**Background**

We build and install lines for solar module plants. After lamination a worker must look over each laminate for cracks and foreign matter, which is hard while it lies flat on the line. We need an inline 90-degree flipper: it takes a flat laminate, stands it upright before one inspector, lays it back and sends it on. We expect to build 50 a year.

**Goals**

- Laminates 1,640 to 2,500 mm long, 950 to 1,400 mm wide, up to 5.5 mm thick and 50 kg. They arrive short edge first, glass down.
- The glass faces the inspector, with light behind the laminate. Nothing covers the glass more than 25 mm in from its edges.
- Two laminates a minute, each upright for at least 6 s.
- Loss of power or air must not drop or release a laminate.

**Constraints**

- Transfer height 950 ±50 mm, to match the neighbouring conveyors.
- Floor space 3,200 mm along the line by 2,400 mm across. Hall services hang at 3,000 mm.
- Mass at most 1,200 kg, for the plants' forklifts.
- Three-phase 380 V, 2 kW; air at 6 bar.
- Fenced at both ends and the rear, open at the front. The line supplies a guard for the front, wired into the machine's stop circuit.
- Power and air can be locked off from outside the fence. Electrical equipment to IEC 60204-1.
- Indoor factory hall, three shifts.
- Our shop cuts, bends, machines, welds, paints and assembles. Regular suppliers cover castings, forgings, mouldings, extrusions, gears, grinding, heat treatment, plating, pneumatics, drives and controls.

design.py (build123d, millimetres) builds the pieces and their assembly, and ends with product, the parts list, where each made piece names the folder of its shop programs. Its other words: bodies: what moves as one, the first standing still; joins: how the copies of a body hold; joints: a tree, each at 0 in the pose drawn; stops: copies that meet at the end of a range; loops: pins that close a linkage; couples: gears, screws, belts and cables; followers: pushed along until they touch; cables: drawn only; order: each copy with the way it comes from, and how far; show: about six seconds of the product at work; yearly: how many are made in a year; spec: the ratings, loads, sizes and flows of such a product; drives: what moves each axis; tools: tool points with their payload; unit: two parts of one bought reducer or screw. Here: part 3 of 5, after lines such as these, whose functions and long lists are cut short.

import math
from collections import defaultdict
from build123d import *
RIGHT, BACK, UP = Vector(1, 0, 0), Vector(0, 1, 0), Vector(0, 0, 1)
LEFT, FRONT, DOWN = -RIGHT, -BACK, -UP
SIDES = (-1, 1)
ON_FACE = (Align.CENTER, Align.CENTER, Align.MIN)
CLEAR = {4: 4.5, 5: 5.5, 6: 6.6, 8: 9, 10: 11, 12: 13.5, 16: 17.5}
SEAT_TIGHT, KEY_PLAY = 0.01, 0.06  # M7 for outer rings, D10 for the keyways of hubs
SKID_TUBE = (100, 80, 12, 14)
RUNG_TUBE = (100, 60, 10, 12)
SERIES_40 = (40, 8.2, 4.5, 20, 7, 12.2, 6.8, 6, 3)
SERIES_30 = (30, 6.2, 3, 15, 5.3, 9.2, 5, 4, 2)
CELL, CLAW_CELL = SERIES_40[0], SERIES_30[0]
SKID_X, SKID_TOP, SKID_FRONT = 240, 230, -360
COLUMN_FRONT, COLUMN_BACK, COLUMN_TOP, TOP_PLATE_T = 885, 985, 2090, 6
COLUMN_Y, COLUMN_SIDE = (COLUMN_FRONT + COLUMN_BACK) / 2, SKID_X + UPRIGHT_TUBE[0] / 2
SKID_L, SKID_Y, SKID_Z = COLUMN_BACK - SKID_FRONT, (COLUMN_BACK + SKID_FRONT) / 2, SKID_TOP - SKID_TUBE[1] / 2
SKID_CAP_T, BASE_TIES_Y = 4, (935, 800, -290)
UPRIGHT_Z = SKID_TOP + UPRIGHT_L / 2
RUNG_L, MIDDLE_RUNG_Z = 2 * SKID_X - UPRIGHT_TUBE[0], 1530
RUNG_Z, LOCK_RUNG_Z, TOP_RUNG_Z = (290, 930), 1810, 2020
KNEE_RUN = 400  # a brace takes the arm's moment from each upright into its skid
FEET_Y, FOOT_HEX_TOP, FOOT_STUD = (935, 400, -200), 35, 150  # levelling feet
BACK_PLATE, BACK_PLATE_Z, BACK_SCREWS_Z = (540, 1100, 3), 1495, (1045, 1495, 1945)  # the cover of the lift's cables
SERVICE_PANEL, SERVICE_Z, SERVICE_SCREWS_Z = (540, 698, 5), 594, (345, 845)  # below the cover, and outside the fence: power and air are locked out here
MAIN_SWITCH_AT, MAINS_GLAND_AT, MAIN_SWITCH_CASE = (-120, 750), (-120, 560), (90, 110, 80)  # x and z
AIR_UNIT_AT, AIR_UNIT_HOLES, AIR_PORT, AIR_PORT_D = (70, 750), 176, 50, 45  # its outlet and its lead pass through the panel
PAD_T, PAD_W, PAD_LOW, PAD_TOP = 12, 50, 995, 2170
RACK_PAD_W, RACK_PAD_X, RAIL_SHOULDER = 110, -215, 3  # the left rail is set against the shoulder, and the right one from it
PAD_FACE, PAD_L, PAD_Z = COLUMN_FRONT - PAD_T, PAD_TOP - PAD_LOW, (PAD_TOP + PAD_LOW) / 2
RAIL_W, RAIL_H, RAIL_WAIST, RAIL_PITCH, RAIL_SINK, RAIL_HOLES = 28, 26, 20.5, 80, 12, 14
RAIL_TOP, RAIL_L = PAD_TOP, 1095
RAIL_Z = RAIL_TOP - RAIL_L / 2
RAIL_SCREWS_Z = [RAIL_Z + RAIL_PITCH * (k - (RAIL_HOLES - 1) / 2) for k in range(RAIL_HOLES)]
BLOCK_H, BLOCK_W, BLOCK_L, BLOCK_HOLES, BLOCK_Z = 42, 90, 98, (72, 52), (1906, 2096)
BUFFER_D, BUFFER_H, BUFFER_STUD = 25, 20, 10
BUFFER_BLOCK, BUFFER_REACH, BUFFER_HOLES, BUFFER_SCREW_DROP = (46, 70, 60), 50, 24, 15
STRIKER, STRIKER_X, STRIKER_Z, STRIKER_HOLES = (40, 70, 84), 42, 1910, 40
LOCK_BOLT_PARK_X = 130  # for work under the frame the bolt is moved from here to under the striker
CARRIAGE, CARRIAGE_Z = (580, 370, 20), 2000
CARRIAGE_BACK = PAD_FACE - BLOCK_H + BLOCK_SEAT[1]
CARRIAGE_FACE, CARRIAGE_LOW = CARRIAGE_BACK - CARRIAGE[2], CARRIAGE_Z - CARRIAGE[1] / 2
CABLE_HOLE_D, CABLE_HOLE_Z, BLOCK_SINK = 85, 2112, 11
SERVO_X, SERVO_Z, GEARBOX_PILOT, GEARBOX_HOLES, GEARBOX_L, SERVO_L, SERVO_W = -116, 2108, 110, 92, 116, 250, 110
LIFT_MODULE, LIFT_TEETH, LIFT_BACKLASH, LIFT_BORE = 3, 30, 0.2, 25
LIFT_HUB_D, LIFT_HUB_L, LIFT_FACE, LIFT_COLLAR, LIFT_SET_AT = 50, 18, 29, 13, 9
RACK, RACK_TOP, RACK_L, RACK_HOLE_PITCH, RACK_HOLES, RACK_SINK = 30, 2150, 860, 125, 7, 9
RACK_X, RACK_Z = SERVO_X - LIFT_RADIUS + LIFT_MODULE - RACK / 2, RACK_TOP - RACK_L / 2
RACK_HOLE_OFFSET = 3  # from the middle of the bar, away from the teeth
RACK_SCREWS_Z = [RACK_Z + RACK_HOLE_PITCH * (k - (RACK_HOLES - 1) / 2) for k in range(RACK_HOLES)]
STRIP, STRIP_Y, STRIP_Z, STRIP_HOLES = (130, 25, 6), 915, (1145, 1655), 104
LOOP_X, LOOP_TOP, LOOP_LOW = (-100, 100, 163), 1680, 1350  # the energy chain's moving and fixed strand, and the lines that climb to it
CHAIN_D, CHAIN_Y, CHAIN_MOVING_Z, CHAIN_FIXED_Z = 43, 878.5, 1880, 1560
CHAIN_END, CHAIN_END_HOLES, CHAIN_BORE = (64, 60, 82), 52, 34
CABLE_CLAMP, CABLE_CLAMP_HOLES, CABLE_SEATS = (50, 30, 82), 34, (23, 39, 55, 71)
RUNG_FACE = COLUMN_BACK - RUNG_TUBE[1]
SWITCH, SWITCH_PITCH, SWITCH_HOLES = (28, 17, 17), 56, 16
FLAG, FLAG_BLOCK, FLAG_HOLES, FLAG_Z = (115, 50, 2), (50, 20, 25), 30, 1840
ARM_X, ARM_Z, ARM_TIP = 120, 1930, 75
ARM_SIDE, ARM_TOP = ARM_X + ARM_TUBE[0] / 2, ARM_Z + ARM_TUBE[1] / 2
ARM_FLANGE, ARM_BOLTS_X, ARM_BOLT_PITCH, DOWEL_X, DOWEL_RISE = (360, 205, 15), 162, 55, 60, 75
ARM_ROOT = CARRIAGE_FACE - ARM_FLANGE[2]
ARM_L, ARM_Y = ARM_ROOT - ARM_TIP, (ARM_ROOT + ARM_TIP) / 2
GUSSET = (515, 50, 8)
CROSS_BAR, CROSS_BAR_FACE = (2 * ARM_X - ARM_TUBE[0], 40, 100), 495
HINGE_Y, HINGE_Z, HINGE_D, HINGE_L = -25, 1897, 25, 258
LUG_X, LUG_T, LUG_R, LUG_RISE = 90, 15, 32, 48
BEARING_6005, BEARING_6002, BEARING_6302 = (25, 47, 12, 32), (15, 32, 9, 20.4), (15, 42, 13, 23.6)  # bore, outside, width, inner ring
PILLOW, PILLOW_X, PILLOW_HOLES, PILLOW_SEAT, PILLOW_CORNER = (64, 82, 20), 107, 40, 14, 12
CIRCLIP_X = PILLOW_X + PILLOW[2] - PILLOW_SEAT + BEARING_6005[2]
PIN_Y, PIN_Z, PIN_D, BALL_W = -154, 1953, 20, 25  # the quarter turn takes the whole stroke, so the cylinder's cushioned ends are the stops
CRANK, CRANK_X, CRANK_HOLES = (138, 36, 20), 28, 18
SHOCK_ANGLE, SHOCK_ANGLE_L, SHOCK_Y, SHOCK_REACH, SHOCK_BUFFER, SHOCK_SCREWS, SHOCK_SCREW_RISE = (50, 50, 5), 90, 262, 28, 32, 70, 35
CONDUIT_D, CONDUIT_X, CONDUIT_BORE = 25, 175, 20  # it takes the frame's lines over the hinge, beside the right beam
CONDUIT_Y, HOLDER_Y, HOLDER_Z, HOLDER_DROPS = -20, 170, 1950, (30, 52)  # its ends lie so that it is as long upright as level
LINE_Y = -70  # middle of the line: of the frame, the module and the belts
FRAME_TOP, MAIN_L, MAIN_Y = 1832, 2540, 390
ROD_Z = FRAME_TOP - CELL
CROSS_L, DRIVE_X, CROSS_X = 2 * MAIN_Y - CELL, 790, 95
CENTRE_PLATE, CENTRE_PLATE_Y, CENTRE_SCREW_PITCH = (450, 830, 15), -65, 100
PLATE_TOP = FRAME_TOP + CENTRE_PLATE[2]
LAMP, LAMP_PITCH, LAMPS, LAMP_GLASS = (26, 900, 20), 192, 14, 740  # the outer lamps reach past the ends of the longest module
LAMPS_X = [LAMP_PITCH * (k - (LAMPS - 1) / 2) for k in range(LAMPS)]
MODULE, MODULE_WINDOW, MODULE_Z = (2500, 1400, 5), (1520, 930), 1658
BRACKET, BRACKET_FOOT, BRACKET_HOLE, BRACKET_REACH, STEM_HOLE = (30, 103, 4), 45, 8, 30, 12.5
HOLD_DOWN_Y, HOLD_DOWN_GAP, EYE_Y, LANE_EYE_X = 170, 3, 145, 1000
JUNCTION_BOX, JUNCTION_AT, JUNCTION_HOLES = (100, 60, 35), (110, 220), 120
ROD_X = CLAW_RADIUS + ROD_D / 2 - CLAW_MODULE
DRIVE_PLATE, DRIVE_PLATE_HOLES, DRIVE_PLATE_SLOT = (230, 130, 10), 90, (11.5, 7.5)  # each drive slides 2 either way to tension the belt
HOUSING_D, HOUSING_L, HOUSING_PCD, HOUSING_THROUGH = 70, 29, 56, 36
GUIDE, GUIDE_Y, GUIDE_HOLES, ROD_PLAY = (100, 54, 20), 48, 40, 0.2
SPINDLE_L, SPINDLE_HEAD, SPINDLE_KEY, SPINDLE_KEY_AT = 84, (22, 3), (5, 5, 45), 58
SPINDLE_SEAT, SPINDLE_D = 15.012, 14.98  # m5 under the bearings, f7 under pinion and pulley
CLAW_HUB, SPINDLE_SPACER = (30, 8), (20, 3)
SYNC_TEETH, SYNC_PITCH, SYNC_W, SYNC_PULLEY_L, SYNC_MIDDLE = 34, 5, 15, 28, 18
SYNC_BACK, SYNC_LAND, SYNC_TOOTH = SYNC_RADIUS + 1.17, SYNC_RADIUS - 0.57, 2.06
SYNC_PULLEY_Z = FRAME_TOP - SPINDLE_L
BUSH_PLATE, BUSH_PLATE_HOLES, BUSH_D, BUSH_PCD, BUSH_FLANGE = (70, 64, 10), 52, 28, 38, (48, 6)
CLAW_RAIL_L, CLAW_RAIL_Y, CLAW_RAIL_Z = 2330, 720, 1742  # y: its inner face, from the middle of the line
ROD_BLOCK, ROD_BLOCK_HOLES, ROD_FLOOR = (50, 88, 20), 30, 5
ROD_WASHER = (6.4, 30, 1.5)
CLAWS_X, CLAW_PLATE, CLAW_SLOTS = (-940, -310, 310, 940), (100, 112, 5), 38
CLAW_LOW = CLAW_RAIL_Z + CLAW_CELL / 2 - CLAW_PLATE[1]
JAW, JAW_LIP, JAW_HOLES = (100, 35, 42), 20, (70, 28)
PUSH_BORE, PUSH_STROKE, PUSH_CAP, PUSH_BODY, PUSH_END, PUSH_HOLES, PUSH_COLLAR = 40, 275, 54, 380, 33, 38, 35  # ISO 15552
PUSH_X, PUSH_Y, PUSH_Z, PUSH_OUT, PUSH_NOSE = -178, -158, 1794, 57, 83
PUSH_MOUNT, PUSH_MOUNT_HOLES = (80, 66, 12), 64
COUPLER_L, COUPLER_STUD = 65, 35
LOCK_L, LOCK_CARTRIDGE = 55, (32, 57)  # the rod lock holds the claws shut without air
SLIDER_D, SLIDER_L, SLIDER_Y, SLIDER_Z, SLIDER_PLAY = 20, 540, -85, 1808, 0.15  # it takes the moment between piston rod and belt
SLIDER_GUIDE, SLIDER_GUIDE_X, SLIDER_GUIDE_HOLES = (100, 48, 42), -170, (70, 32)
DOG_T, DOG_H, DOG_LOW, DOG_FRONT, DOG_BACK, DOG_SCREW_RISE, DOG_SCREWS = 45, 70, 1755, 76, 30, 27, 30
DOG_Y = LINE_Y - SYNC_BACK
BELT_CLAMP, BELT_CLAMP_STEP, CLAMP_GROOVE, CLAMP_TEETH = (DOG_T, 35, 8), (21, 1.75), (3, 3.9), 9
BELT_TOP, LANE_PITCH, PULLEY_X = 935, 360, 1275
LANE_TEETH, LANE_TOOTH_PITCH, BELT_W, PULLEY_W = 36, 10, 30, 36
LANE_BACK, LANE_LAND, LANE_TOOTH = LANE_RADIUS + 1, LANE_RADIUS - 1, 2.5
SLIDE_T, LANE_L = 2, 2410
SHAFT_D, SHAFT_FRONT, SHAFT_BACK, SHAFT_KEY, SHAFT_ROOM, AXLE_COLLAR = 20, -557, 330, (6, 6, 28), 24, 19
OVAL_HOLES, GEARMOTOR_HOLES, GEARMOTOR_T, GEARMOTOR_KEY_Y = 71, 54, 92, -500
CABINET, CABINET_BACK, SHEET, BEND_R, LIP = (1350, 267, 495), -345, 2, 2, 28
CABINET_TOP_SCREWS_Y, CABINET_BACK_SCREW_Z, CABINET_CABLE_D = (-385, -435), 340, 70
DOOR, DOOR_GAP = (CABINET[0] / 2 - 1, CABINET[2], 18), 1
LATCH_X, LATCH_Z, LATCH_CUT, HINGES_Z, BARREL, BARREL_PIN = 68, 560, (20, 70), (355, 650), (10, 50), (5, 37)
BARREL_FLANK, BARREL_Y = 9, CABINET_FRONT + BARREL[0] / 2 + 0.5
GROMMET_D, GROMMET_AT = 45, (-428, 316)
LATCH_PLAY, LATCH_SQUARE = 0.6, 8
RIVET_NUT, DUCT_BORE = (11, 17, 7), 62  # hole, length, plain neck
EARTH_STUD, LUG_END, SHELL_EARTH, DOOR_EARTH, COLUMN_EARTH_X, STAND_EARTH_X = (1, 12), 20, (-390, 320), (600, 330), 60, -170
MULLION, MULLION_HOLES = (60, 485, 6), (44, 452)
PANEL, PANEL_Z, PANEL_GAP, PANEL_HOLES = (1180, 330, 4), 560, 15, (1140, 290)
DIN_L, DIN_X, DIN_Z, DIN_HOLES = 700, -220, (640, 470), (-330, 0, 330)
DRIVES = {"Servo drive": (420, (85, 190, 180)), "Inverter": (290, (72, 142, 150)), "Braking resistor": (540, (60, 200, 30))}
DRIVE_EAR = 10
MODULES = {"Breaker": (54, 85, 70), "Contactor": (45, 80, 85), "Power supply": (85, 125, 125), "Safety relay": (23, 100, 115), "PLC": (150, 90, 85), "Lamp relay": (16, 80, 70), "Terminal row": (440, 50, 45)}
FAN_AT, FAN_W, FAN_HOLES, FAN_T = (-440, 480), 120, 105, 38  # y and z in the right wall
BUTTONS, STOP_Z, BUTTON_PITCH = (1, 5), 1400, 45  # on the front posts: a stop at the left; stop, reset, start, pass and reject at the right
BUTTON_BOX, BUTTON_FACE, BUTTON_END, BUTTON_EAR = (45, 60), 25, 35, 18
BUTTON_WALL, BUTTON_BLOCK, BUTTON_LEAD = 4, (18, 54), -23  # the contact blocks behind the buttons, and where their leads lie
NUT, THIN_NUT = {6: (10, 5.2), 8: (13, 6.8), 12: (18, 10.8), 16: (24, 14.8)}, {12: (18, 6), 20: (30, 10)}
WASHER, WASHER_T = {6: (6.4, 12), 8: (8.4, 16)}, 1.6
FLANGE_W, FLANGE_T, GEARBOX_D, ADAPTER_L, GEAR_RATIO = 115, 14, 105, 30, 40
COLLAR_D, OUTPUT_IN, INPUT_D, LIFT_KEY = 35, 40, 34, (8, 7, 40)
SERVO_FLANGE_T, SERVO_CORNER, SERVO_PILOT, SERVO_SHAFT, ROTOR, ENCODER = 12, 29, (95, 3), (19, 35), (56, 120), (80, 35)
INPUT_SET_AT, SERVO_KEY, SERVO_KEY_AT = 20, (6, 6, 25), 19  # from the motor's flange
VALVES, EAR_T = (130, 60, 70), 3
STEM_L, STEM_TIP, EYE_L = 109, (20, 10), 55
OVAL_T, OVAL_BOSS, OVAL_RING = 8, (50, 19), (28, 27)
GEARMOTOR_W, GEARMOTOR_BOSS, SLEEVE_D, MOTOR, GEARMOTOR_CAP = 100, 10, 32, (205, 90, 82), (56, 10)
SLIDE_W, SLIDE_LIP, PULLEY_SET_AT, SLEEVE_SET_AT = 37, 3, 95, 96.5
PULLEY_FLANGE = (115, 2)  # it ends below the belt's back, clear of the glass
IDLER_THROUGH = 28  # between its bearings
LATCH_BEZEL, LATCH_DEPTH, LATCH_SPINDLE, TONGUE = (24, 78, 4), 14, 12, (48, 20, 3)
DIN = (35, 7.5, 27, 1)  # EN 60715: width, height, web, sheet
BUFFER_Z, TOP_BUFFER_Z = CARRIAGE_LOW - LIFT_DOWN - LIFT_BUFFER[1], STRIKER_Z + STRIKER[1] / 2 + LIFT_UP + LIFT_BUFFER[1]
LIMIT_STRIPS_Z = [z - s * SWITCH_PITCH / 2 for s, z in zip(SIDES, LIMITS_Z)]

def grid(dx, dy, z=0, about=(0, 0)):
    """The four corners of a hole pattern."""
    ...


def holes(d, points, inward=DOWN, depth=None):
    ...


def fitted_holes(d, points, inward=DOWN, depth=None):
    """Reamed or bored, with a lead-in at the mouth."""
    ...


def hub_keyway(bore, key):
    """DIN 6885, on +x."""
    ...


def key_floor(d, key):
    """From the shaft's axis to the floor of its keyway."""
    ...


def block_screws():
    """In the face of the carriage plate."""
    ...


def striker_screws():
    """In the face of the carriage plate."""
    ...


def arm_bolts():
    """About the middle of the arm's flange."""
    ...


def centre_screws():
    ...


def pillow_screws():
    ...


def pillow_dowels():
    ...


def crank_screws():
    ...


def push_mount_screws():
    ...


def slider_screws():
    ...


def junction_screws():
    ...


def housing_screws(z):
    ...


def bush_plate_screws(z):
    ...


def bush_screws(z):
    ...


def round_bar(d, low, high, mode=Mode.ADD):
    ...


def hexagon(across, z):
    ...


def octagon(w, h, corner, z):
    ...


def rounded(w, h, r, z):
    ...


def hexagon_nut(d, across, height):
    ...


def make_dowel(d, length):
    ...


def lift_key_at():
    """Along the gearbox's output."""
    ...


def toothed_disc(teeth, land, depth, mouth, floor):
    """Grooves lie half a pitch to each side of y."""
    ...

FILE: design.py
def toothed_belt(teeth, pitch, span, back, land, depth, root, tip, width):
    """It lies round two pulleys, at x = -span / 2 and span / 2."""
    radius = teeth * pitch / (2 * math.pi)

    def point(along, r):
        turn = max(along - span, 0) / radius
        return min(along, span) - span / 2 + r * math.sin(turn), r * math.cos(turn)

    tooth = ((-root / 2, land), (-tip / 2, land - depth), (tip / 2, land - depth), (root / 2, land))
    half = [point((k + 0.5) * pitch + u, r) for k in range(round(span / pitch) + teeth // 2) for u, r in tooth]
    outline = Face(SlotCenterToCenter(span, 2 * back).wire(), [Wire.make_polygon(half + [(-x, -y) for x, y in half])])
    with BuildPart() as part:
        extrude(Pos(0, 0, -width / 2) * outline, amount=width, dir=UP, clean=False)
    return part.part


def make_sync_pulley():
    flange, face = 1.5, SYNC_W + 2
    with BuildPart() as part:
        extrude(Pos(0, 0, SYNC_MIDDLE - face / 2) * toothed_disc(SYNC_TEETH, SYNC_LAND, SYNC_TOOTH + 0.1, 3.2, 2.1), amount=face, dir=UP)
        round_bar(40, 0, SYNC_PULLEY_L)
        for low in (SYNC_MIDDLE - face / 2 - flange, SYNC_MIDDLE + face / 2):
            round_bar(60, low, low + flange)
        Hole(BEARING_6302[0] / 2)
        hub_keyway(BEARING_6302[0], SPINDLE_KEY)
        holes(5, [(0, 20, 4)], FRONT, 20)
    return part.part


def make_sync_belt():
    return toothed_belt(SYNC_TEETH, SYNC_PITCH, 2 * DRIVE_X, SYNC_BACK, SYNC_LAND, SYNC_TOOTH, 3, 2, SYNC_W)


def diffuser_section():
    """Its edges lie behind the housing's lips."""
    w, _, h = LAMP
    with BuildSketch(Plane.XZ) as section:
        with Locations((0, -h)):
            Trapezoid(w - 6, 4, 110, align=(Align.CENTER, Align.MIN))
    return section.sketch


def make_lamp():
    """It hangs from z = 0."""
    w, length, h = LAMP
    with BuildPart() as part:
        with Locations((0, 0, -h)):
            Box(w, length, h, align=ON_FACE)
        extrude(diffuser_section(), amount=LAMP_GLASS / 2, both=True, mode=Mode.SUBTRACT)
        holes(CLEAR[6], [(0, s * MAIN_Y, 0) for s in SIDES])
    return part.part


def make_lamp_diffuser():
    with BuildPart() as part:
        extrude(diffuser_section(), amount=LAMP_GLASS / 2, both=True)
    return part.part


def make_hold_down():
    """A threaded stem, standing on its rubber tip. It is set clear of the glass, and keeps it from bowing toward the lamps."""
    with BuildPart() as part:
        round_bar(STEM_TIP[0], 0, STEM_TIP[1])
        fillet(part.edges().sort_by(Axis.Z)[0], 3)
        round_bar(7, 0, STEM_L)
        round_bar(12, 27, STEM_L - 12)
    return part.part


def make_photo_sensor():
    """It looks along -z."""
    with BuildPart() as part:
        round_bar(12, 0, EYE_L - 10)
        round_bar(10, 0, EYE_L)
    return part.part


def make_dummy_module():
    """It has the outline of the largest module; the window keeps it light."""
    with BuildPart() as part:
        with BuildSketch():
            Rectangle(*MODULE[:2])
            Rectangle(*MODULE_WINDOW, mode=Mode.SUBTRACT)
        extrude(amount=MODULE[2])
    return part.part


def make_junction_box():
    w, h, d = JUNCTION_BOX
    with BuildPart() as part:
        extrude(rounded(JUNCTION_HOLES + 16, h / 2, 3, 0), amount=EAR_T)
        extrude(rounded(w, h, 5, 0), amount=d)
        holes(CLEAR[6], [(s * JUNCTION_HOLES / 2, 0, 0) for s in SIDES])
    return part.part


# ---------------------------------------------------------------- bought units: conveyor


def lane_pulley():
    d, t = PULLEY_FLANGE
    extrude(Pos(0, 0, t - PULLEY_W / 2) * toothed_disc(LANE_TEETH, LANE_LAND, LANE_TOOTH + 0.1, 5.6, 3.5), amount=PULLEY_W - 2 * t, dir=UP)
    for low in (-PULLEY_W / 2, PULLEY_W / 2 - t):
        round_bar(d, low, low + t)


def make_drive_pulley():
    a = math.radians(PULLEY_SET_AT)
    outward = Vector(math.cos(a), math.sin(a), 0)
    with BuildPart() as part:
        lane_pulley()
        for s in SIDES:
            fitted_holes(SHAFT_D + 0.02, [(0, 0, s * PULLEY_W / 2)], s * DOWN)
        hub_keyway(SHAFT_D, SHAFT_KEY)
        holes(5, [outward * LANE_LAND], -outward, LANE_LAND)  # the set screw goes in through a groove
    return part.part


def make_idler_pulley():
    with BuildPart() as part:
        lane_pulley()
        Hole(IDLER_THROUGH / 2)
        holes(BEARING_6002[1] - SEAT_TIGHT, [(0, 0, s * PULLEY_W / 2) for s in SIDES], DOWN, BEARING_6002[2])
    return part.part


def make_lane_belt():
    return toothed_belt(LANE_TEETH, LANE_TOOTH_PITCH, 2 * PULLEY_X, LANE_BACK, LANE_LAND, LANE_TOOTH, 5.3, 3.5, BELT_W)


def make_slide_strip():
    """Its two legs snap behind the lips of the slot, and its rims guide the belt."""
    _, opening, lip = SERIES_40[:3]
    leg = [(opening / 2 - 1.3, 0), (opening / 2 - 1.3, -lip - 2), (opening / 2 - 0.5, -lip - 2), (opening / 2 + 0.4, -lip), (opening / 2 - 0.1, -lip), (opening / 2 - 0.1, 0)]
    rim = SLIDE_T + LANE_TOOTH
    half = leg + [(SLIDE_W / 2, 0), (SLIDE_W / 2, rim), (SLIDE_W / 2 - SLIDE_LIP, rim), (SLIDE_W / 2 - SLIDE_LIP, SLIDE_T)]
    with BuildPart() as part:
        with BuildSketch(Plane.YZ):
            Polygon(*half, *[(-y, z) for y, z in half[::-1]], align=None)
        extrude(amount=LANE_L / 2, both=True)
    return part.part


def make_flange_bearing():
    with BuildPart() as part:
        with BuildSketch():
            end, waist = 10, OVAL_BOSS[0] / 2 + 3
            Circle(waist)
            Polygon((OVAL_HOLES / 2 + 5, -8.6), (OVAL_HOLES / 2 + 5, 8.6), (14, 24), (-14, 24), (-OVAL_HOLES / 2 - 5, 8.6), (-OVAL_HOLES / 2 - 5, -8.6), (-14, -24), (14, -24), align=None)
            with GridLocations(OVAL_HOLES, 0, 2, 1):
                Circle(end)
        extrude(amount=OVAL_T)
        round_bar(OVAL_BOSS[0], 0, OVAL_BOSS[1])
        Hole(OVAL_RING[0] / 2 + 0.05)
        holes(CLEAR[8], [(s * OVAL_HOLES / 2, 0, 0) for s in SIDES])
    return part.part


def make_flange_bearing_ring():
    d, length = OVAL_RING
    with BuildPart() as part:
        round_bar(d, 2, length)
        Hole(SHAFT_D / 2 + 0.01)
        holes(5, [(0, d / 2, length - 4)], FRONT, d / 2)
    return part.part


def make_gear_motor():
    """It bears on z = 0; the motor lies along x."""
    length, h, t = MOTOR
    middle = (GEARMOTOR_T + GEARMOTOR_BOSS) / 2
    with BuildPart() as part:
        round_bar(GEARMOTOR_W - 8, 0, GEARMOTOR_BOSS)
        extrude(octagon(GEARMOTOR_W, GEARMOTOR_W, 22, GEARMOTOR_BOSS), amount=GEARMOTOR_T - GEARMOTOR_BOSS)
        with BuildSketch(Plane.YZ.offset(GEARMOTOR_W / 2)):
            with Locations((0, middle)):
                RectangleRounded(h, t, 12)
        extrude(amount=length)
        with Locations(*[(GEARMOTOR_W / 2 + length / 2, y, GEARMOTOR_T) for y in (-24, -12, 0, 12, 24)]):
            Box(length - 70, 5, 6, mode=Mode.SUBTRACT)  # cooling ribs
        with Locations((GEARMOTOR_W / 2 + length / 2, -h / 2, middle)):
            Box(70, 50, 60)  # terminal box
        round_bar(GEARMOTOR_CAP[0] - 4, GEARMOTOR_T, GEARMOTOR_T + 2)
        Hole(SLEEVE_D / 2 + 0.05)
        holes(CLEAR[6], grid(GEARMOTOR_HOLES, GEARMOTOR_HOLES))
    return part.part


def make_gear_motor_sleeve():
    with BuildPart() as part:
        round_bar(SLEEVE_D, 1, GEARMOTOR_T + 8)
        Hole(SHAFT_D / 2 + 0.01)
        hub_keyway(SHAFT_D, SHAFT_KEY)
        holes(5, [(0, SLEEVE_D / 2, SLEEVE_SET_AT)], FRONT, SLEEVE_D / 2)
    return part.part


def make_gear_motor_cap():
    with BuildPart() as part:
        round_bar(GEARMOTOR_CAP[0], GEARMOTOR_T, GEARMOTOR_T + GEARMOTOR_CAP[1])
        fillet(part.edges().sort_by(Axis.Z)[-1], 2)
        round_bar(GEARMOTOR_CAP[0] - 4, GEARMOTOR_T, GEARMOTOR_T + GEARMOTOR_CAP[1] - 1.5, Mode.SUBTRACT)
    return part.part


# ---------------------------------------------------------------- bought units: cabinet


def hinge_half(side):
    """Half a barrel with its rounded end, drawn out toward +x to the flanks that are welded."""
    d, length = BARREL
    with BuildPart() as part:
        with Locations((0, 0, side * length / 4)):
            Cylinder(d / 2, length / 2)
        fillet(part.edges().filter_by(GeomType.CIRCLE).sort_by(Axis.Z)[(side + 1) // -2], 3.5)
        with BuildSketch():
            root = Vector(d / 2, 0).rotate(Axis.Z, math.degrees(math.atan2(BARREL_FLANK, d / 2)))
            Polygon((root.X, -root.Y), (math.hypot(d / 2, BARREL_FLANK), 0), (root.X, root.Y), align=None)
        extrude(amount=side * (length / 2 - 4))
    return part.part


def make_hinge_eye():
    with BuildPart() as part:
        add(hinge_half(-1))
        Hole(BARREL_PIN[0] / 2 - 0.015)  # tight on the pin
    return part.part


def make_hinge_pin():
    return make_dowel(*BARREL_PIN)


def make_hinge_socket():
    with BuildPart() as part:
        add(hinge_half(1))
        round_bar(BARREL_PIN[0] + 0.1, 0, BARREL_PIN[1] - BARREL[1] / 2 + 1, Mode.SUBTRACT)
    return part.part


def make_latch_housing():
    """Its bezel lies on z = 0; two barbs snap behind the door's sheet."""
    w, h = (size - 0.2 for size in LATCH_CUT)
    with BuildPart() as part:
        extrude(rounded(*LATCH_BEZEL[:2], 4, 0), amount=LATCH_BEZEL[2])
        with BuildSketch(Plane.YZ):
            half = [(h / 2, 0), (h / 2, -SHEET), (h / 2 + 0.6, -SHEET), (h / 2 - 0.5, -LATCH_DEPTH)]
            Polygon(*[(-y, z) for y, z in half], *half[::-1], align=None)
        extrude(amount=w / 2, both=True)
        with Locations(*[(0, s * (h / 2 - 2.3), -LATCH_DEPTH) for s in SIDES]):
            Box(w, 2, LATCH_DEPTH, align=ON_FACE, mode=Mode.SUBTRACT)
        Hole(LATCH_SPINDLE / 2 + 0.05)
        holes(16.2, [(0, 0, LATCH_BEZEL[2])], DOWN, LATCH_BEZEL[2])
    return part.part


def latch_reach():
    """From the door's face to the back of the mullion."""
    return DOOR[2] + SHEET + MULLION[2] + LATCH_PLAY


def make_latch_barrel():
    with BuildPart() as part:
        round_bar(16, 0, LATCH_BEZEL[2])
        round_bar(LATCH_SPINDLE, -latch_reach(), 0)
        with Locations((0, 0, LATCH_BEZEL[2])):
            Box(2, 10, 6, mode=Mode.SUBTRACT)  # for the key
        extrude(rounded(LATCH_SQUARE, LATCH_SQUARE, 0.5, -latch_reach()), amount=0.2 - TONGUE[2])
        holes(6, [(0, 0, -latch_reach())], UP, 12)
    return part.part


def make_latch_tongue():
    reach, w, t = TONGUE
    with BuildPart() as part:
        with BuildSketch():
            Circle(w / 2)
            Rectangle(reach, w, align=(Align.MIN, Align.CENTER))
            Rectangle(LATCH_SQUARE + 0.1, LATCH_SQUARE + 0.1, mode=Mode.SUBTRACT)
        extrude(amount=t)
    return part.part


def make_grommet():
    """Blind; the wall lies from z = 0 to its thickness."""
    with BuildPart() as part:
        round_bar(GROMMET_D + 6, SHEET, SHEET + 2)
        round_bar(GROMMET_D, 0, SHEET)
        round_bar(GROMMET_D + 2, -2, 0)
        round_bar(GROMMET_D - 6, -2, SHEET, Mode.SUBTRACT)
    return part.part


def make_duct_grommet():
    """Open; the wall lies from z = 0 to its thickness."""
    with BuildPart() as part:
        round_bar(CABINET_CABLE_D + 8, SHEET, SHEET + 2)
        round_bar(CABINET_CABLE_D, 0, SHEET)
        round_bar(CABINET_CABLE_D + 2, -2, 0)
        Hole(DUCT_BORE / 2)
    return part.part


def make_cable_gland():
    with BuildPart() as part:
        extrude(hexagon(24, 0), amount=6)
        round_bar(22, 0, 26)
        fillet(part.edges().sort_by(Axis.Z)[-1], 4)
        round_bar(20, -15, 0)
        Hole(6)
    return part.part


def make_stop_button():
    with BuildPart() as part:
        round_bar(40, 20, 39)
        fillet(part.edges().sort_by(Axis.Z)[-1], 9)
        round_bar(29.5, 0, 11)
        round_bar(22, -13, 20)
        round_bar(BUTTON_BLOCK[0], -BUTTON_BLOCK[1], 0)
    return part.part


def make_push_button():
    with BuildPart() as part:
        round_bar(29.5, 0, 11)
        round_bar(22, -13, 13)
        round_bar(BUTTON_BLOCK[0], -BUTTON_BLOCK[1], 0)
    return part.part


def button_places(count):
    return [(0, -BUTTON_PITCH * k, BUTTON_FACE) for k in range(count)]


def button_ears(count, z=0):
    return [(0, BUTTON_END + BUTTON_EAR, z), (0, -BUTTON_PITCH * (count - 1) - BUTTON_END - BUTTON_EAR, z)]


def make_button_box(count):
    """About the stop button; its ears lie on z = 0, and y is up. Its cover and its cable's seal are not drawn apart."""
    (w, depth), span, wall = BUTTON_BOX, BUTTON_PITCH * (count - 1), BUTTON_WALL
    with BuildPart() as part:
        extrude(Pos(0, -span / 2) * rounded(w, span + 2 * BUTTON_END, 5, BUTTON_FACE), amount=-depth)
        extrude(Pos(0, -span / 2) * rounded(24, span + 2 * (BUTTON_END + BUTTON_EAR) + 20, 3, 0), amount=EAR_T)
        extrude(Pos(0, -span / 2) * rounded(w - wall, span + 2 * BUTTON_END - wall, 3, BUTTON_FACE - wall), amount=1.5 * wall - depth, mode=Mode.SUBTRACT)
        holes(22, button_places(count), DOWN, wall + 1)
        holes(9, [(0, -span - BUTTON_END, BUTTON_LEAD)], BACK, wall)
        holes(CLEAR[6], button_ears(count))
    return part.part


def make_switch_handle():
    with BuildPart() as part:
        extrude(rounded(64, 64, 5, 0), amount=6)
        round_bar(44, 0, 16)
        extrude(rounded(12, 44, 3, 0), amount=34)
        round_bar(22, -13, 0)
    return part.part

def make_contact_block(w, h, depth):
    """It screws onto the barrel from behind the wall."""
    with BuildPart() as part:
        round_bar(29, 0, 14)
        extrude(rounded(w, h, 2, 14), amount=depth - 14)
        holes(22, [(0, 0, 0)], UP, 13)
    return part.part


def make_fan():
    with BuildPart() as part:
        extrude(rounded(FAN_W, FAN_W, 6, 0), amount=FAN_T)
        Hole(FAN_W / 2 - 3)
        round_bar(50, 3, FAN_T)
        with PolarLocations(FAN_W / 4, 7), Locations((0, 0, FAN_T / 2)):
            Box(FAN_W / 2 - 4, 30, 2, rotation=(40, 0, 0))  # blades
        holes(4, grid(FAN_HOLES, FAN_HOLES))
    return part.part


def make_standoff():
    return hexagon_nut(6, 10, PANEL_GAP)


def make_din_rail():
    w, h, web, t = DIN
    half = [(web / 2, 0), (web / 2, h - t), (w / 2, h - t), (w / 2, h), (web / 2 - t, h), (web / 2 - t, t)]
    with BuildPart() as part:
        with BuildSketch(Plane.YZ):
            Polygon(*half, *[(-y, z) for y, z in half[::-1]], align=None)
        extrude(amount=DIN_L / 2, both=True)
        holes(CLEAR[4], [(x, 0, 0) for x in DIN_HOLES])
    return part.part


def make_din_module(name):
    """It lies on the rail's flanges at z = 0, with a catch behind each."""
    w, h, d = MODULES[name]
    edge, t = DIN[0] / 2, DIN[3]
    catch = [(edge, 0), (edge, -t), (edge - 0.6, -t), (edge + 0.2, -4), (edge + 1.2, -4), (edge + 1.2, 0)]
    half = catch + [(h / 2, 0), (h / 2, 0.6 * d), (0.3 * h, 0.6 * d), (0.3 * h, d)]
    with BuildPart() as part:
        with BuildSketch(Plane.YZ):
            Polygon(*half, *[(-y, z) for y, z in half[::-1]], align=None)
        extrude(amount=w / 2, both=True)
    return part.part


def make_drive_unit(name):
    w, h, d = DRIVES[name][1]
    with BuildPart() as part:
        Box(w, h + 2 * DRIVE_EAR, SHEET, align=ON_FACE)
        Box(w, h, d, align=ON_FACE)
        with Locations((0, 0, 6)), GridLocations(w / 7, 0, 6, 1):
            Box(w / 14, h, d / 4, align=ON_FACE, mode=Mode.SUBTRACT)  # heat sink
        holes(CLEAR[4], [(0, s * (h + DRIVE_EAR) / 2, 0) for s in SIDES])
    return part.part


# ---------------------------------------------------------------- where each copy lies, and the order of assembly

places, bodies, joins, fasteners = defaultdict(list), defaultdict(list), [], {}
STANDARDS = {"Cap screw": "ISO4762", "Button screw": "ISO7380", "Countersunk screw": "ISO10642", "Set screw": "ISO4026", "Nut": "ISO4032", "Thin nut": "ISO4035", "Washer": "ISO7089"}


def site(point, z=UP, x=None):
    """Where a piece's origin lies, and which way its z and x point."""
    return Location(Plane(point, x_dir=x or (BACK if abs(z.X) > 0.5 else RIGHT), z_dir=z))


def facing(point, z):
    """As site, for a piece whose y is up."""
    return site(point, z, UP.cross(z))


def spots(at, points):
    """Points of a placed piece."""
    return [(at * Pos(p)).position for p in points]


def xyz(vector):
    return [round(v, 4) + 0.0 for v in vector]


def join(kind, copies, others):
    joins.extend([a, b, kind] for a in copies for b in others)


class Bench:
    """The steps that build the machine or one of its groups. A way is a move from a piece's place outward; on what moves or shakes, screws get thread lock."""

    def __init__(self, body, shakes=False):
        self.body, self.steps, self.shakes = body, [], shakes or body != "base"

    def lay(self, name, sites, body=None):
        first = len(places[name]) + 1
        places[name] += sites
        copies = [f"{name}-{first + k}" for k in range(len(sites))]
        bodies[body or self.body] += copies
        return copies

    def bring(self, copies, *ways):
        route = {"path": [xyz(w) for w in ways]} if len(ways) > 1 else {"from": xyz(ways[0].normalized()), "travel": round(ways[0].length, 1)} if ways else {}
        self.steps.append({"put": copies, **route})
        return list(copies)

    def put(self, name, sites, *ways, body=None):
        return self.bring(self.lay(name, sites if isinstance(sites, list) else [sites], body), *ways)

    def weld(self, name, sites, onto, *ways):
        copies = self.put(name, sites, *ways)
        join("weld", copies, onto)
        return copies

    def fasten(self, kind, size, points, out, travel, body=None, then=(), in_plastic=False):
        name = f"{kind} {size}" + ", thread lock" * (self.shakes and not in_plastic and kind not in ("Washer", "Thin nut"))
        fasteners[name] = {"bought": f"{STANDARDS[kind]} {size}"}
        return self.put(name, [site(p, out) for p in points], out * travel, *then, body=body)

    def screws(self, d, length, points, out, kind="Cap screw", body=None, in_plastic=False):
        return self.fasten(kind, f"M{d}x{length}", points, out, length + 2, body, in_plastic=in_plastic)

    def washer_screws(self, d, length, points, out):
        self.fasten("Washer", f"M{d}", points, out, 10)
        return self.screws(d, length, [Vector(p) + out * WASHER_T for p in points], out)

    def cable_clamp(self, point, out):
        at = facing(point, out)
        self.put("Cable clamp", at, out * 20)
        self.screws(6, 90, spots(at, [(s * CABLE_CLAMP_HOLES / 2, 0, CABLE_CLAMP[2]) for s in SIDES]), out, in_plastic=True)

    def chain_end(self, name, point, out):
        at = facing(point, out)
        self.put(name, at, out * 20)
        self.screws(6, 90, spots(at, [(s * CHAIN_END_HOLES / 2, 0, CHAIN_END[2]) for s in SIDES]), out, in_plastic=True)

    def gland(self, point, out, wall):
        self.put("Cable gland", site(point, out), out * 30)
        self.fasten("Thin nut", "M20x1.5", [Vector(point) - out * wall], -out, 30)

    def earth_point(self, point, out, onto):
        seat = Vector(point) + out * EARTH_STUD[0]
        self.weld("Earth stud", site(point, out), onto, out * 20)
        self.put("Ring terminal", site(seat, out, UP), out * 20)
        self.fasten("Nut", "M6", [seat + out], out, 20)

    def slots(self, way):
        """A step in which slot nuts are pushed in from a profile's end; slot_screws fills it."""
        copies = []
        self.bring(copies, way)
        return copies, way.normalized()

    def slot_screws(self, d, length, points, out, clamped, slots, kind="Cap screw", series=SERIES_40):
        copies, along = slots
        copies += self.lay(f"Slot nut {round(series[1])} M{d}", [site(Vector(p) - out * (clamped + series[2]), out, along) for p in points])
        return self.screws(d, length, points, out, kind)

    def bearing(self, name, at, way, inner_body, outer_body):
        inner, outer = self.lay(f"{name} inner ring", [at], inner_body), self.lay(f"{name} outer ring", [at], outer_body)
        self.bring(inner + outer, way)
        return inner, outer

    def take(self, name, group, *ways):
        self.steps.append({"group": name, "steps": group.steps})
        self.bring(["@" + name], *ways)


def build_column(main):
    skids, uprights, ties = [], [], []
    for s, name in zip(SIDES, ("Left upright", "Right upright")):
        if s > 0:
            ladder = (("Column rung", RUNG_Z), ("Middle rung", [MIDDLE_RUNG_Z]), ("Lock rung", [LOCK_RUNG_Z]), ("Top rung", [TOP_RUNG_Z]))
            rungs = [c for kind, heights in ladder for c in main.weld(kind, [facing((0, COLUMN_BACK - RUNG_TUBE[1] / 2, z), FRONT) for z in heights], uprights, RIGHT * 50)]
            ties = main.weld("Base tie", [site((0, y, SKID_Z)) for y in BASE_TIES_Y], skids, DOWN * 100)
            uprights += main.weld(name, site((SKID_X, COLUMN_Y, UPRIGHT_Z), FRONT, UP), rungs, RIGHT * 50)
        else:
            uprights += main.put(name, site((-SKID_X, COLUMN_Y, UPRIGHT_Z), FRONT, UP))
        skid = main.weld("Skid", site((s * SKID_X, SKID_Y, SKID_Z), UP, BACK), uprights[-1:] + ties, s * RIGHT * 120)
        for y, out in ((SKID_FRONT, FRONT), (COLUMN_BACK, BACK)):
            main.weld("Skid cap", facing((s * SKID_X, y, SKID_Z), out), skid, out * 20)
        corner = (BACK + DOWN).normalized()
        main.weld("Knee brace", site((s * SKID_X, COLUMN_FRONT - KNEE_RUN / 2, SKID_TOP + KNEE_RUN / 2), RIGHT, corner.cross(RIGHT)), skid + uprights[-1:], corner * -60)
        skids += skid
    main.weld("Column top", site((0, COLUMN_Y, COLUMN_TOP - TOP_PLATE_T)), uprights, UP * 20)
    for name, x, onto in (("Rack pad", RACK_PAD_X, uprights[0]), ("Rail pad", SKID_X, uprights[1])):
        main.weld(name, site((x, COLUMN_FRONT - PAD_T / 2, PAD_Z), FRONT, UP), [onto], FRONT * 20)
    main.earth_point((COLUMN_EARTH_X, RUNG_FACE, RUNG_Z[0]), FRONT, rungs[:1])
    for k, (x, y) in enumerate((s * SKID_X, y) for s in SIDES for y in FEET_Y):
        foot = Bench("base")
        foot.put("Levelling foot", site((x, y, 0)))
        foot.fasten("Nut", "M16", [(x, y, SKID_TOP - SKID_TUBE[1] - NUT[16][1])], UP, 60)
        main.take(f"foot {k + 1}", foot, DOWN * 60)
    for side, heights, seats in ((-1, STRIP_Z, (SIDES, SIDES)), (1, LIMIT_STRIPS_Z, ([-1], [1]))):
        out = side * RIGHT
        for z, taken in zip(heights, seats):
            at = site((side * (COLUMN_SIDE + STRIP[2] / 2), STRIP_Y, z), out, UP)
            main.put("Switch strip", at, out * 20)
            main.screws(6, 16, spots(at, [(s * STRIP_HOLES / 2, 0, STRIP[2] / 2) for s in SIDES]), out)
            switches = [at * Pos(s * SWITCH_PITCH / 2, 0, STRIP[2] / 2) for s in taken]
            main.put("Overtravel switch" if side > 0 else "Proximity switch", switches, out * 30)
            main.screws(4, 16, [p for switch in switches for p in spots(switch, [(s * SWITCH_HOLES / 2, 0, SWITCH[2] - 6) for s in SIDES])], out)
    for z in (RUNG_Z[1], CHAIN_FIXED_Z):
        main.cable_clamp((LOOP_X[2], RUNG_FACE, z), FRONT)
    main.chain_end("Fixed chain end", (LOOP_X[1], RUNG_FACE, CHAIN_FIXED_Z), FRONT)

    main.put("Back plate", facing((0, COLUMN_BACK, BACK_PLATE_Z), BACK), BACK * 20)
    main.screws(8, 16, [(s * SKID_X, COLUMN_BACK + BACK_PLATE[2], z) for s in SIDES for z in BACK_SCREWS_Z], BACK)
    main.screws(16, 90, [(LOCK_BOLT_PARK_X, COLUMN_BACK + BACK_PLATE[2], LOCK_RUNG_Z)], BACK)
    panel = Bench("base")
    switch, gland, air = [Vector(x, COLUMN_BACK + SERVICE_PANEL[2], z) for x, z in (MAIN_SWITCH_AT, MAINS_GLAND_AT, AIR_UNIT_AT)]
    panel.put("Service panel", facing((0, COLUMN_BACK, SERVICE_Z), BACK))
    panel.put("Main switch handle", facing(switch, BACK), BACK * 30)
    panel.put("Main switch", facing(switch + FRONT * SERVICE_PANEL[2], FRONT), FRONT * 30)
    panel.gland(gland, BACK, SERVICE_PANEL[2])
    panel.put("Air unit", facing(air, BACK), BACK * 20)
    panel.screws(6, 10, [air + (s * AIR_UNIT_HOLES / 2, EAR_T, 0) for s in SIDES], BACK)
    main.take("service panel", panel, BACK * 100)
    main.screws(8, 16, [(s * SKID_X, COLUMN_BACK + SERVICE_PANEL[2], z) for s in SIDES for z in SERVICE_SCREWS_Z], BACK)


def build_lift(main):
    rails = [s * SKID_X for s in SIDES]
    main.put("Guide rail", [site((x, PAD_FACE, RAIL_Z), FRONT, UP) for x in rails], FRONT * 40)
    main.screws(8, 25, [(x, PAD_FACE - RAIL_H + RAIL_SINK, z) for x in rails for z in RAIL_SCREWS_Z], FRONT)
    main.put("Lift rack", site((RACK_X, PAD_FACE - RACK / 2, RACK_Z), FRONT, DOWN), FRONT * 40)
    main.screws(8, 30, [(RACK_X - RACK_HOLE_OFFSET, PAD_FACE - RACK + RACK_SINK, z) for z in RACK_SCREWS_Z], FRONT)
    for at in [site((x, PAD_FACE, BUFFER_Z), UP, LEFT) for x in rails] + [site((STRIKER_X, RUNG_FACE, TOP_BUFFER_Z), DOWN)]:
        main.put("Buffer block", at, FRONT * 40)
        main.screws(8, 80, spots(at, [(s * BUFFER_HOLES / 2, BUFFER_BLOCK[1], -BUFFER_SCREW_DROP) for s in SIDES]), FRONT)
        main.put("Lift buffer", at * Pos(0, BUFFER_REACH), at.z_axis.direction * 20)
    for z in BLOCK_Z:
        main.put("Guide block", [site((x, PAD_FACE, z), FRONT, UP) for x in rails], UP * (RAIL_TOP - z + BLOCK_L), body="carriage")

    flange = site((SERVO_X, CARRIAGE_FACE, SERVO_Z), BACK, LEFT)
    gear = Bench("pinion")
    gear.bring(gear.lay("Gearbox", [flange], "carriage") + gear.lay("Gearbox output", [flange]) + gear.lay("Gearbox input", [flange], "rotor"))
    gear.put("Lift key", flange * site((key_floor(LIFT_BORE, LIFT_KEY), 0, lift_key_at()), RIGHT, UP), LEFT * 60)
    gear.put("Lift pinion", flange * Pos(0, 0, LIFT_COLLAR), BACK * 60)
    gear.screws(6, 10, spots(flange, [(key_floor(LIFT_BORE, LIFT_KEY) + LIFT_KEY[1] + 10, 0, LIFT_COLLAR + LIFT_SET_AT)]), LEFT, "Set screw")
    carriage = Bench("carriage")
    plate = facing((0, CARRIAGE_BACK, CARRIAGE_Z), FRONT)
    carriage.put("Carriage plate", plate)
    dowels = carriage.put("Dowel", [site((s * DOWEL_X, CARRIAGE_BACK, ARM_Z + DOWEL_RISE), FRONT) for s in SIDES], FRONT * 40)
    join("press", dowels, ["Carriage plate-1"])
    carriage.put("Striker", facing((STRIKER_X, CARRIAGE_BACK, STRIKER_Z), BACK), BACK * 20)
    carriage.screws(10, 30, spots(plate, [(x, y, z - BLOCK_SINK) for x, y, z in striker_screws()]), FRONT)
    carriage.take("gearbox", gear, FRONT * 80)
    for s in SIDES:
        heads = [flange.position + (k * GEARBOX_HOLES / 2, -FLANGE_T, s * GEARBOX_HOLES / 2) for k in SIDES]
        carriage.fasten("Cap screw", "M8x30", heads, FRONT, 32, then=[s * UP * 40])
        out = s * RIGHT
        edge = Vector(s * CARRIAGE[0] / 2, CARRIAGE_BACK - CARRIAGE[2] / 2, FLAG_Z)
        carriage.put("Flag block", site(edge + out * FLAG_BLOCK[2] / 2, out, UP), out * 20)
        carriage.put("Flag", site(edge + out * FLAG_BLOCK[2], out, FRONT), out * 20)
        carriage.screws(6, 35, [edge + out * (FLAG_BLOCK[2] + FLAG[2]) + k * UP * FLAG_HOLES / 2 for k in SIDES], out)
    carriage.chain_end("Moving chain end", (LOOP_X[0], CARRIAGE_BACK, CHAIN_MOVING_Z), BACK)
    main.take("carriage", carriage, FRONT * 200)
    main.screws(10, 20, spots(plate, [(x, y, z - BLOCK_SINK) for x, y, z in block_screws()]), FRONT, body="carriage")

    motor = flange * Pos(0, 0, -GEARBOX_L)
    encoder = motor * site((0, 0, -SERVO_L - ENCODER[1] / 2), BACK)
    servo = Bench("rotor")
    servo.bring(servo.lay("Servo motor", [motor], "carriage") + servo.lay("Encoder socket", [encoder], "carriage") + servo.lay("Servo shaft", [motor]))
    servo.put("Servo key", motor * site((key_floor(SERVO_SHAFT[0], SERVO_KEY), 0, SERVO_KEY_AT), RIGHT, UP), LEFT * 60)
    main.take("servo", servo, FRONT * 60)
    main.screws(8, 25, spots(motor, grid(GEARBOX_HOLES, GEARBOX_HOLES, -SERVO_FLANGE_T)), FRONT, body="carriage")
    main.fasten("Set screw", "M6x6", spots(motor, [(0, SERVO_SHAFT[0] / 2 + 6, INPUT_SET_AT)]), UP, 60, "rotor")


def build_arm(main):
    arm = Bench("carriage")
    at = facing((0, CARRIAGE_FACE, ARM_Z), FRONT)
    flange = arm.put("Arm flange", at)
    beams = [c for s, name in zip(SIDES, ("Arm beam", "Right arm beam")) for c in arm.weld(name, site((s * ARM_X, ARM_Y, ARM_Z), UP, BACK), flange, FRONT * 20)]
    for s, beam in zip(SIDES, beams):
        arm.weld("Arm gusset", facing((s * (ARM_SIDE - 10) + GUSSET[2] / 2, ARM_ROOT, ARM_TOP), LEFT), flange + [beam], UP * 60)
    arm.weld("Arm cross bar", site((0, CROSS_BAR_FACE + CROSS_BAR[1] / 2, ARM_Z)), beams, UP * 160)
    tip = arm.weld("Arm tip", facing((0, ARM_TIP, ARM_Z), FRONT), beams, FRONT * 20)
    arm.weld("Hinge lug", [facing((x, HINGE_Y, HINGE_Z), RIGHT) for x in (-LUG_X - LUG_T, LUG_X)], tip, FRONT * 20)
    main.take("arm", arm, FRONT * 450)
    main.screws(12, 30, spots(at, [(x, y, ARM_FLANGE[2]) for x, y, _ in arm_bolts()]), FRONT, body="carriage")
    main.put("Conduit holder", facing((ARM_SIDE, HOLDER_Y, HOLDER_Z), RIGHT), RIGHT * 20, body="carriage")
    main.screws(6, 12, [(ARM_SIDE + 6, HOLDER_Y, HOLDER_Z - drop) for drop in HOLDER_DROPS], RIGHT, body="carriage", in_plastic=True)

    for s, rod in zip(SIDES, ("left absorber", "right absorber")):
        stop = Bench("carriage")
        corner = Vector(s * ARM_SIDE, SHOCK_Y, PLATE_TOP + BUFFER_H)
        middle = corner + s * RIGHT * SHOCK_REACH
        stop.put("Absorber bracket", site(corner, UP, s * FRONT))
        stop.put("Buffer", site(middle + BACK * SHOCK_BUFFER, DOWN), DOWN * 20)
        main.take(f"stop {(s + 3) // 2}", stop, s * RIGHT * 40)
        main.screws(6, 12, [corner + (s * SHOCK_ANGLE[2], k * SHOCK_SCREWS / 2, SHOCK_SCREW_RISE) for k in SIDES], s * RIGHT, body="carriage")
        cap = site(middle + DOWN * BUFFER_H)
        main.bring(main.lay("Shock absorber", [cap], "carriage") + main.lay("Absorber rod", [cap], rod), UP * 150)
        fasteners["Thin nut M20x1.5"] = {"bought": "ISO4035 M20x1.5"}
        main.put("Thin nut M20x1.5", site(middle + UP * SHOCK_ANGLE[2], UP, BACK), UP * 130, body="carriage")


def stem(bench, name, hole, out, height, leg=UP):
    """A bracket, placed by the hole in its leg, with a threaded stem between two nuts; the stem's nose lies at the height."""
    corner = Vector(hole) - leg * (BRACKET[1] - BRACKET_HOLE)
    foot = corner + out * BRACKET_REACH
    group = Bench(bench.body)
    look = UP if height > foot.Z else DOWN
    group.put(name, site((foot.X, foot.Y, height), -look))
    group.fasten("Thin nut", "M12x1", [foot - leg * THIN_NUT[12][1]], leg, 130)
    group.put("Stem bracket", site(corner, leg, out), leg * 130)
    group.fasten("Thin nut", "M12x1", [foot + leg * BRACKET[2]], leg, 130)
    bench.take(f"stem {len(places['Stem bracket'])}", group, DOWN * 200 if leg == UP else out * 60)
    return Vector(hole) + out * BRACKET[2]


def build_claw_drive(frame, x, body, nuts):
    top = Vector(x, LINE_Y, FRAME_TOP)
    housing = Bench(body)
    seat = housing.put("Spindle housing", site(top + DOWN * HOUSING_L), body="frame")
    shaft = Bench(body)
    spindle = shaft.put("Spindle", site(top))
    upper = shaft.bearing("Bearing 6302", site(top + DOWN * BEARING_6302[2]), DOWN * 100, body, "frame")
    housing.take(f"{body} with bearing", shaft, UP * 100)  # pressed in by the outer ring, and the lower bearing by both rings at once
    lower = housing.bearing("Bearing 6302", site(top + DOWN * HOUSING_L), DOWN * 80, body, "frame")
    for inner, outer in (upper, lower):
        join("press", inner, spindle)
        join("press", outer, seat)
    housing.put("Spindle spacer", site(top + DOWN * (HOUSING_L + SPINDLE_SPACER[1])), DOWN * 70)
    housing.put("Spindle key", site(top + (key_floor(BEARING_6302[0], SPINDLE_KEY), 0, -SPINDLE_KEY_AT), RIGHT, UP), RIGHT * 40)
    housing.put("Drive plate", site(top), UP * 20, body="frame")
    housing.screws(6, 20, spots(site(top), housing_screws(DRIVE_PLATE[2])), UP, "Countersunk screw", "frame")
    housing.put("Rod guide", [facing(top + (0, s * GUIDE_Y, -GUIDE[1] / 2), FRONT) for s in SIDES], DOWN * 90, body="frame")
    housing.screws(6, 25, spots(site(top), grid(GUIDE_HOLES, 2 * GUIDE_Y, DRIVE_PLATE[2])), UP, "Countersunk screw", "frame", in_plastic=True)
    frame.take(body, housing, UP * 120)
    frame.slot_screws(6, 20, spots(site(top), grid(2 * CROSS_X, DRIVE_PLATE_HOLES, DRIVE_PLATE[2])), UP, DRIVE_PLATE[2], nuts["cross"], "Button screw")

    for s, claws in zip(SIDES, ("front claws", "rear claws")):
        out = s * BACK
        at = facing((x + s * ROD_X, LINE_Y + s * (MAIN_Y + CELL / 2), ROD_Z), out)
        frame.put("Bush plate", at, out * 20)
        frame.slot_screws(6, 20, spots(at, bush_plate_screws(BUSH_PLATE[2])), out, BUSH_PLATE[2], nuts[s])
        frame.put("Rod bush", at * Pos(0, 0, BUSH_PLATE[2]), out * 50)
        frame.screws(4, 10, spots(at, bush_screws(BUSH_PLATE[2] + 2)), out)
        frame.put("Rack rod", site((x + s * ROD_X, LINE_Y + s * (CLAW_RAIL_Y - ROD_FLOOR), ROD_Z), DOWN, -out), out * 560, body=claws)
    frame.put("Claw pinion", site((x, LINE_Y, SYNC_PULLEY_Z + SYNC_PULLEY_L)), DOWN * 70, body=body)
    frame.put("Sync pulley", site((x, LINE_Y, SYNC_PULLEY_Z)), DOWN * 40, body=body)
    frame.fasten("Set screw", "M5x10", [(x, LINE_Y + SPINDLE_D / 2 + 10, SYNC_PULLEY_Z + 4)], BACK, 40, body)
    join("snap", frame.put("Spindle circlip", site((x, LINE_Y, SYNC_PULLEY_Z), DOWN), DOWN * 20, body=body), spindle)


def build_centre_plate():
    plate = Bench("frame")
    plate.put("Centre plate", site((0, CENTRE_PLATE_Y, FRAME_TOP)))
    join("press", plate.put("Block dowel", [site((x, y, FRAME_TOP)) for x, y in pillow_dowels()], UP * 30), ["Centre plate-1"])
    for s in SIDES:
        block, out, hinge = Bench("frame"), s * RIGHT, Vector(0, HINGE_Y, HINGE_Z)
        seat = block.put("Bearing block", facing(hinge + out * PILLOW_X, out))
        inside = hinge + out * (CIRCLIP_X - BEARING_6005[2])
        join("press", block.bearing("Bearing 6005", site(inside, out), out * 30, "carriage", "frame")[1], seat)
        block.put("Hinge spacer", site(inside, -out), -out * 20, body="carriage")
        plate.take(f"bearing block {(s + 3) // 2}", block, UP * 20)
    plate.screws(10, 30, [(x, y, FRAME_TOP) for x, y in pillow_screws()], DOWN)
    plate.put("Crank post", [site((s * CRANK_X, PIN_Y, PLATE_TOP + CRANK[0] / 2), RIGHT, UP) for s in SIDES], UP * 20)
    plate.screws(8, 30, [(x, y, FRAME_TOP) for x, y in crank_screws()], DOWN)
    plate.put("Conduit gland", site((CONDUIT_X, CONDUIT_Y, PLATE_TOP)), UP * 30)
    plate.put("Junction box", site((*JUNCTION_AT, FRAME_TOP), DOWN), DOWN * 20)
    plate.screws(6, 16, [(x, y, FRAME_TOP - EAR_T) for x, y in junction_screws()], DOWN)

    push = Bench("frame")
    nose = facing((PUSH_X, PUSH_Y, PUSH_Z), LEFT)
    push.bring(push.lay("Claw cylinder", [nose]) + push.lay("Claw piston", [nose * Pos(0, 0, PUSH_OUT)], "claw piston"))
    tail = facing((PUSH_X + PUSH_BODY, PUSH_Y, PUSH_Z), RIGHT)
    push.put("Cylinder mount", nose, LEFT * 160)
    push.put("Rod lock", nose * Pos(0, 0, PUSH_MOUNT[2]), LEFT * 160)
    push.screws(6, 80, spots(nose, grid(PUSH_HOLES, PUSH_HOLES, PUSH_MOUNT[2] + LOCK_L)), LEFT)
    push.put("Cylinder mount", tail, RIGHT * 20)
    push.screws(6, 25, spots(tail, grid(PUSH_HOLES, PUSH_HOLES, PUSH_MOUNT[2])), RIGHT)
    shoulder = nose.position + LEFT * (PUSH_NOSE + PUSH_OUT)
    push.fasten("Thin nut", "M12x1.25", [shoulder], LEFT, 40, "claw piston")
    push.put("Floating coupler", facing(shoulder + LEFT * THIN_NUT[12][1], LEFT), LEFT * 30, body="claw piston")
    push.fasten("Thin nut", "M12x1.25", [shoulder + LEFT * (THIN_NUT[12][1] + COUPLER_L)], LEFT, 40, "claw piston")
    push.put("Belt dog", site((dog_x(), DOG_Y, DOG_LOW)), LEFT * 50, body="claw piston")
    plate.take("claw cylinder", push, DOWN * 40)
    plate.screws(6, 25, [(x, y, PLATE_TOP) for x, y in push_mount_screws()], UP, "Countersunk screw")
    plate.put("Slider guide", site((SLIDER_GUIDE_X, SLIDER_Y, FRAME_TOP)), DOWN * 80)
    plate.screws(6, 30, [(x, y, PLATE_TOP) for x, y in slider_screws()], UP, "Countersunk screw", in_plastic=True)
    plate.put("Slider", site((dog_x() - DOG_T / 2, SLIDER_Y, SLIDER_Z), RIGHT), LEFT * (SLIDER_L + 10), body="claw piston")
    plate.screws(6, 6, [(dog_x(), SLIDER_Y, SLIDER_Z + SLIDER_D / 2 - 0.01 + 6)], UP, "Set screw", "claw piston")
    return plate


def dog_x():
    return PUSH_X - PUSH_NOSE - PUSH_OUT - 2 * THIN_NUT[12][1] - COUPLER_L - DOG_T / 2


def build_claw_rail(frame, s, body):
    inward, face = s * FRONT, LINE_Y + s * CLAW_RAIL_Y
    rail = Bench(body)
    rail.put("Claw rail", site((0, face + s * CLAW_CELL / 2, CLAW_RAIL_Z)))
    nuts = rail.slots(RIGHT * CLAW_RAIL_L)
    rods = [k * DRIVE_X + s * ROD_X for k in SIDES]
    rail.put("Rear rod block" if s > 0 else "Front rod block", [facing((x, face, ROD_Z), inward) for x in rods], inward * 20)
    heads = [(x + k * ROD_BLOCK_HOLES / 2, face - s * ROD_BLOCK[2], CLAW_RAIL_Z) for x in rods for k in SIDES]
    rail.fasten("Washer", "M6", heads, inward, 10)
    rail.slot_screws(6, 30, [Vector(p) + inward * WASHER_T for p in heads], inward, ROD_BLOCK[2] + WASHER_T, nuts, "Button screw", SERIES_30)
    plates = [facing((x, face, CLAW_LOW), inward) for x in CLAWS_X]
    rail.put("Claw plate", plates, inward * 20)
    heads = [(x + k * CLAW_SLOTS, face - s * CLAW_PLATE[2], CLAW_RAIL_Z) for x in CLAWS_X for k in SIDES]
    rail.slot_screws(6, 12, heads, inward, CLAW_PLATE[2], nuts, series=SERIES_30)
    rail.put("Jaw", [site((x, face - s * CLAW_PLATE[2], CLAW_LOW), UP, s * LEFT) for x in CLAWS_X], inward * 20)
    rail.screws(5, 16, [p for at in plates for p in spots(at, grid(*JAW_HOLES, 0, (0, JAW[2] / 2)))], -inward, in_plastic=True)
    frame.take(body, rail, -inward * 60)
    frame.put("Rod washer", [site((x, face, ROD_Z), -inward) for x in rods], -inward * 10, body=body)
    frame.screws(6, 16, [(x, face + s * ROD_WASHER[2], ROD_Z) for x in rods], -inward, body=body)


def build_frame(main):
    frame, nuts = Bench("frame"), {}
    crosses = [i * DRIVE_X + j * CROSS_X for i in SIDES for j in SIDES]
    for s in SIDES[::-1]:
        frame.put("Main rail", site((0, LINE_Y + s * MAIN_Y, ROD_Z), UP, s * RIGHT), *[FRONT * 20] * (s < 0))
        nuts[s] = frame.slots(RIGHT * MAIN_L)
        if s > 0:
            frame.put("Cross member", [site((x, LINE_Y, FRAME_TOP - CELL / 2), UP, BACK) for x in crosses], FRONT * 20)
        frame.screws(8, 60, [(x, LINE_Y + s * (MAIN_Y + CELL / 2), FRAME_TOP - CELL / 2) for x in crosses], s * BACK, "Button screw")
        if s > 0:
            nuts["cross"] = frame.slots(FRONT * CROSS_L)
    for s, body in zip(SIDES, ("left spindle", "right spindle")):
        build_claw_drive(frame, s * DRIVE_X, body, nuts)
    belt = frame.lay("Sync belt", [site((0, LINE_Y, SYNC_PULLEY_Z + SYNC_MIDDLE))])
    frame.steps.append({"put": belt, "in_place": "wound"})
    frame.take("centre plate", build_centre_plate(), UP * 120)
    for s in SIDES:
        frame.slot_screws(8, 25, [(x, y, PLATE_TOP) for x, y in centre_screws() if s * (y - LINE_Y) > 0], UP, CENTRE_PLATE[2], nuts[s], "Countersunk screw")
    clamp = facing((dog_x(), DOG_Y, DOG_LOW), FRONT)
    frame.put("Belt clamp", clamp, BACK * 10, DOWN * 80, body="claw piston")
    frame.screws(5, 16, spots(clamp, [(s * DOG_SCREWS / 2, DOG_SCREW_RISE, -BELT_CLAMP[2]) for s in SIDES]), BACK, body="claw piston")

    lamps = [site((x, LINE_Y, ROD_Z - CELL)) for x in LAMPS_X]
    for at in lamps:
        frame.bring(frame.lay("Lamp", [at]) + frame.lay("Lamp diffuser", [at]), DOWN * 30)
    for s in SIDES:
        frame.slot_screws(6, 30, [(x, LINE_Y + s * MAIN_Y, ROD_Z - CELL - LAMP[2]) for x in LAMPS_X], DOWN, LAMP[2], nuts[s])
        hole = (s * (DRIVE_X + CROSS_X + CELL / 2), FRAME_TOP - CELL / 2)
        heads = [stem(frame, "Hold-down", (hole[0], LINE_Y + k * HOLD_DOWN_Y, hole[1]), s * RIGHT, MODULE_Z + MODULE[2] + HOLD_DOWN_GAP) for k in SIDES]
        frame.slot_screws(6, 14, heads, s * RIGHT, BRACKET[2], nuts["cross"])
    holes_at = [(-CENTRE_PLATE[0] / 2, LINE_Y + k * EYE_Y, PLATE_TOP - BRACKET_HOLE) for k in SIDES]
    frame.screws(6, 14, [stem(frame, "Photo sensor", p, LEFT, PLATE_TOP - BRACKET[1] - 15) for p in holes_at], LEFT)
    for s, body in zip(SIDES, ("front claws", "rear claws")):
        build_claw_rail(frame, s, body)
    main.take("holding frame", frame, DOWN * 250, FRONT * 1700)
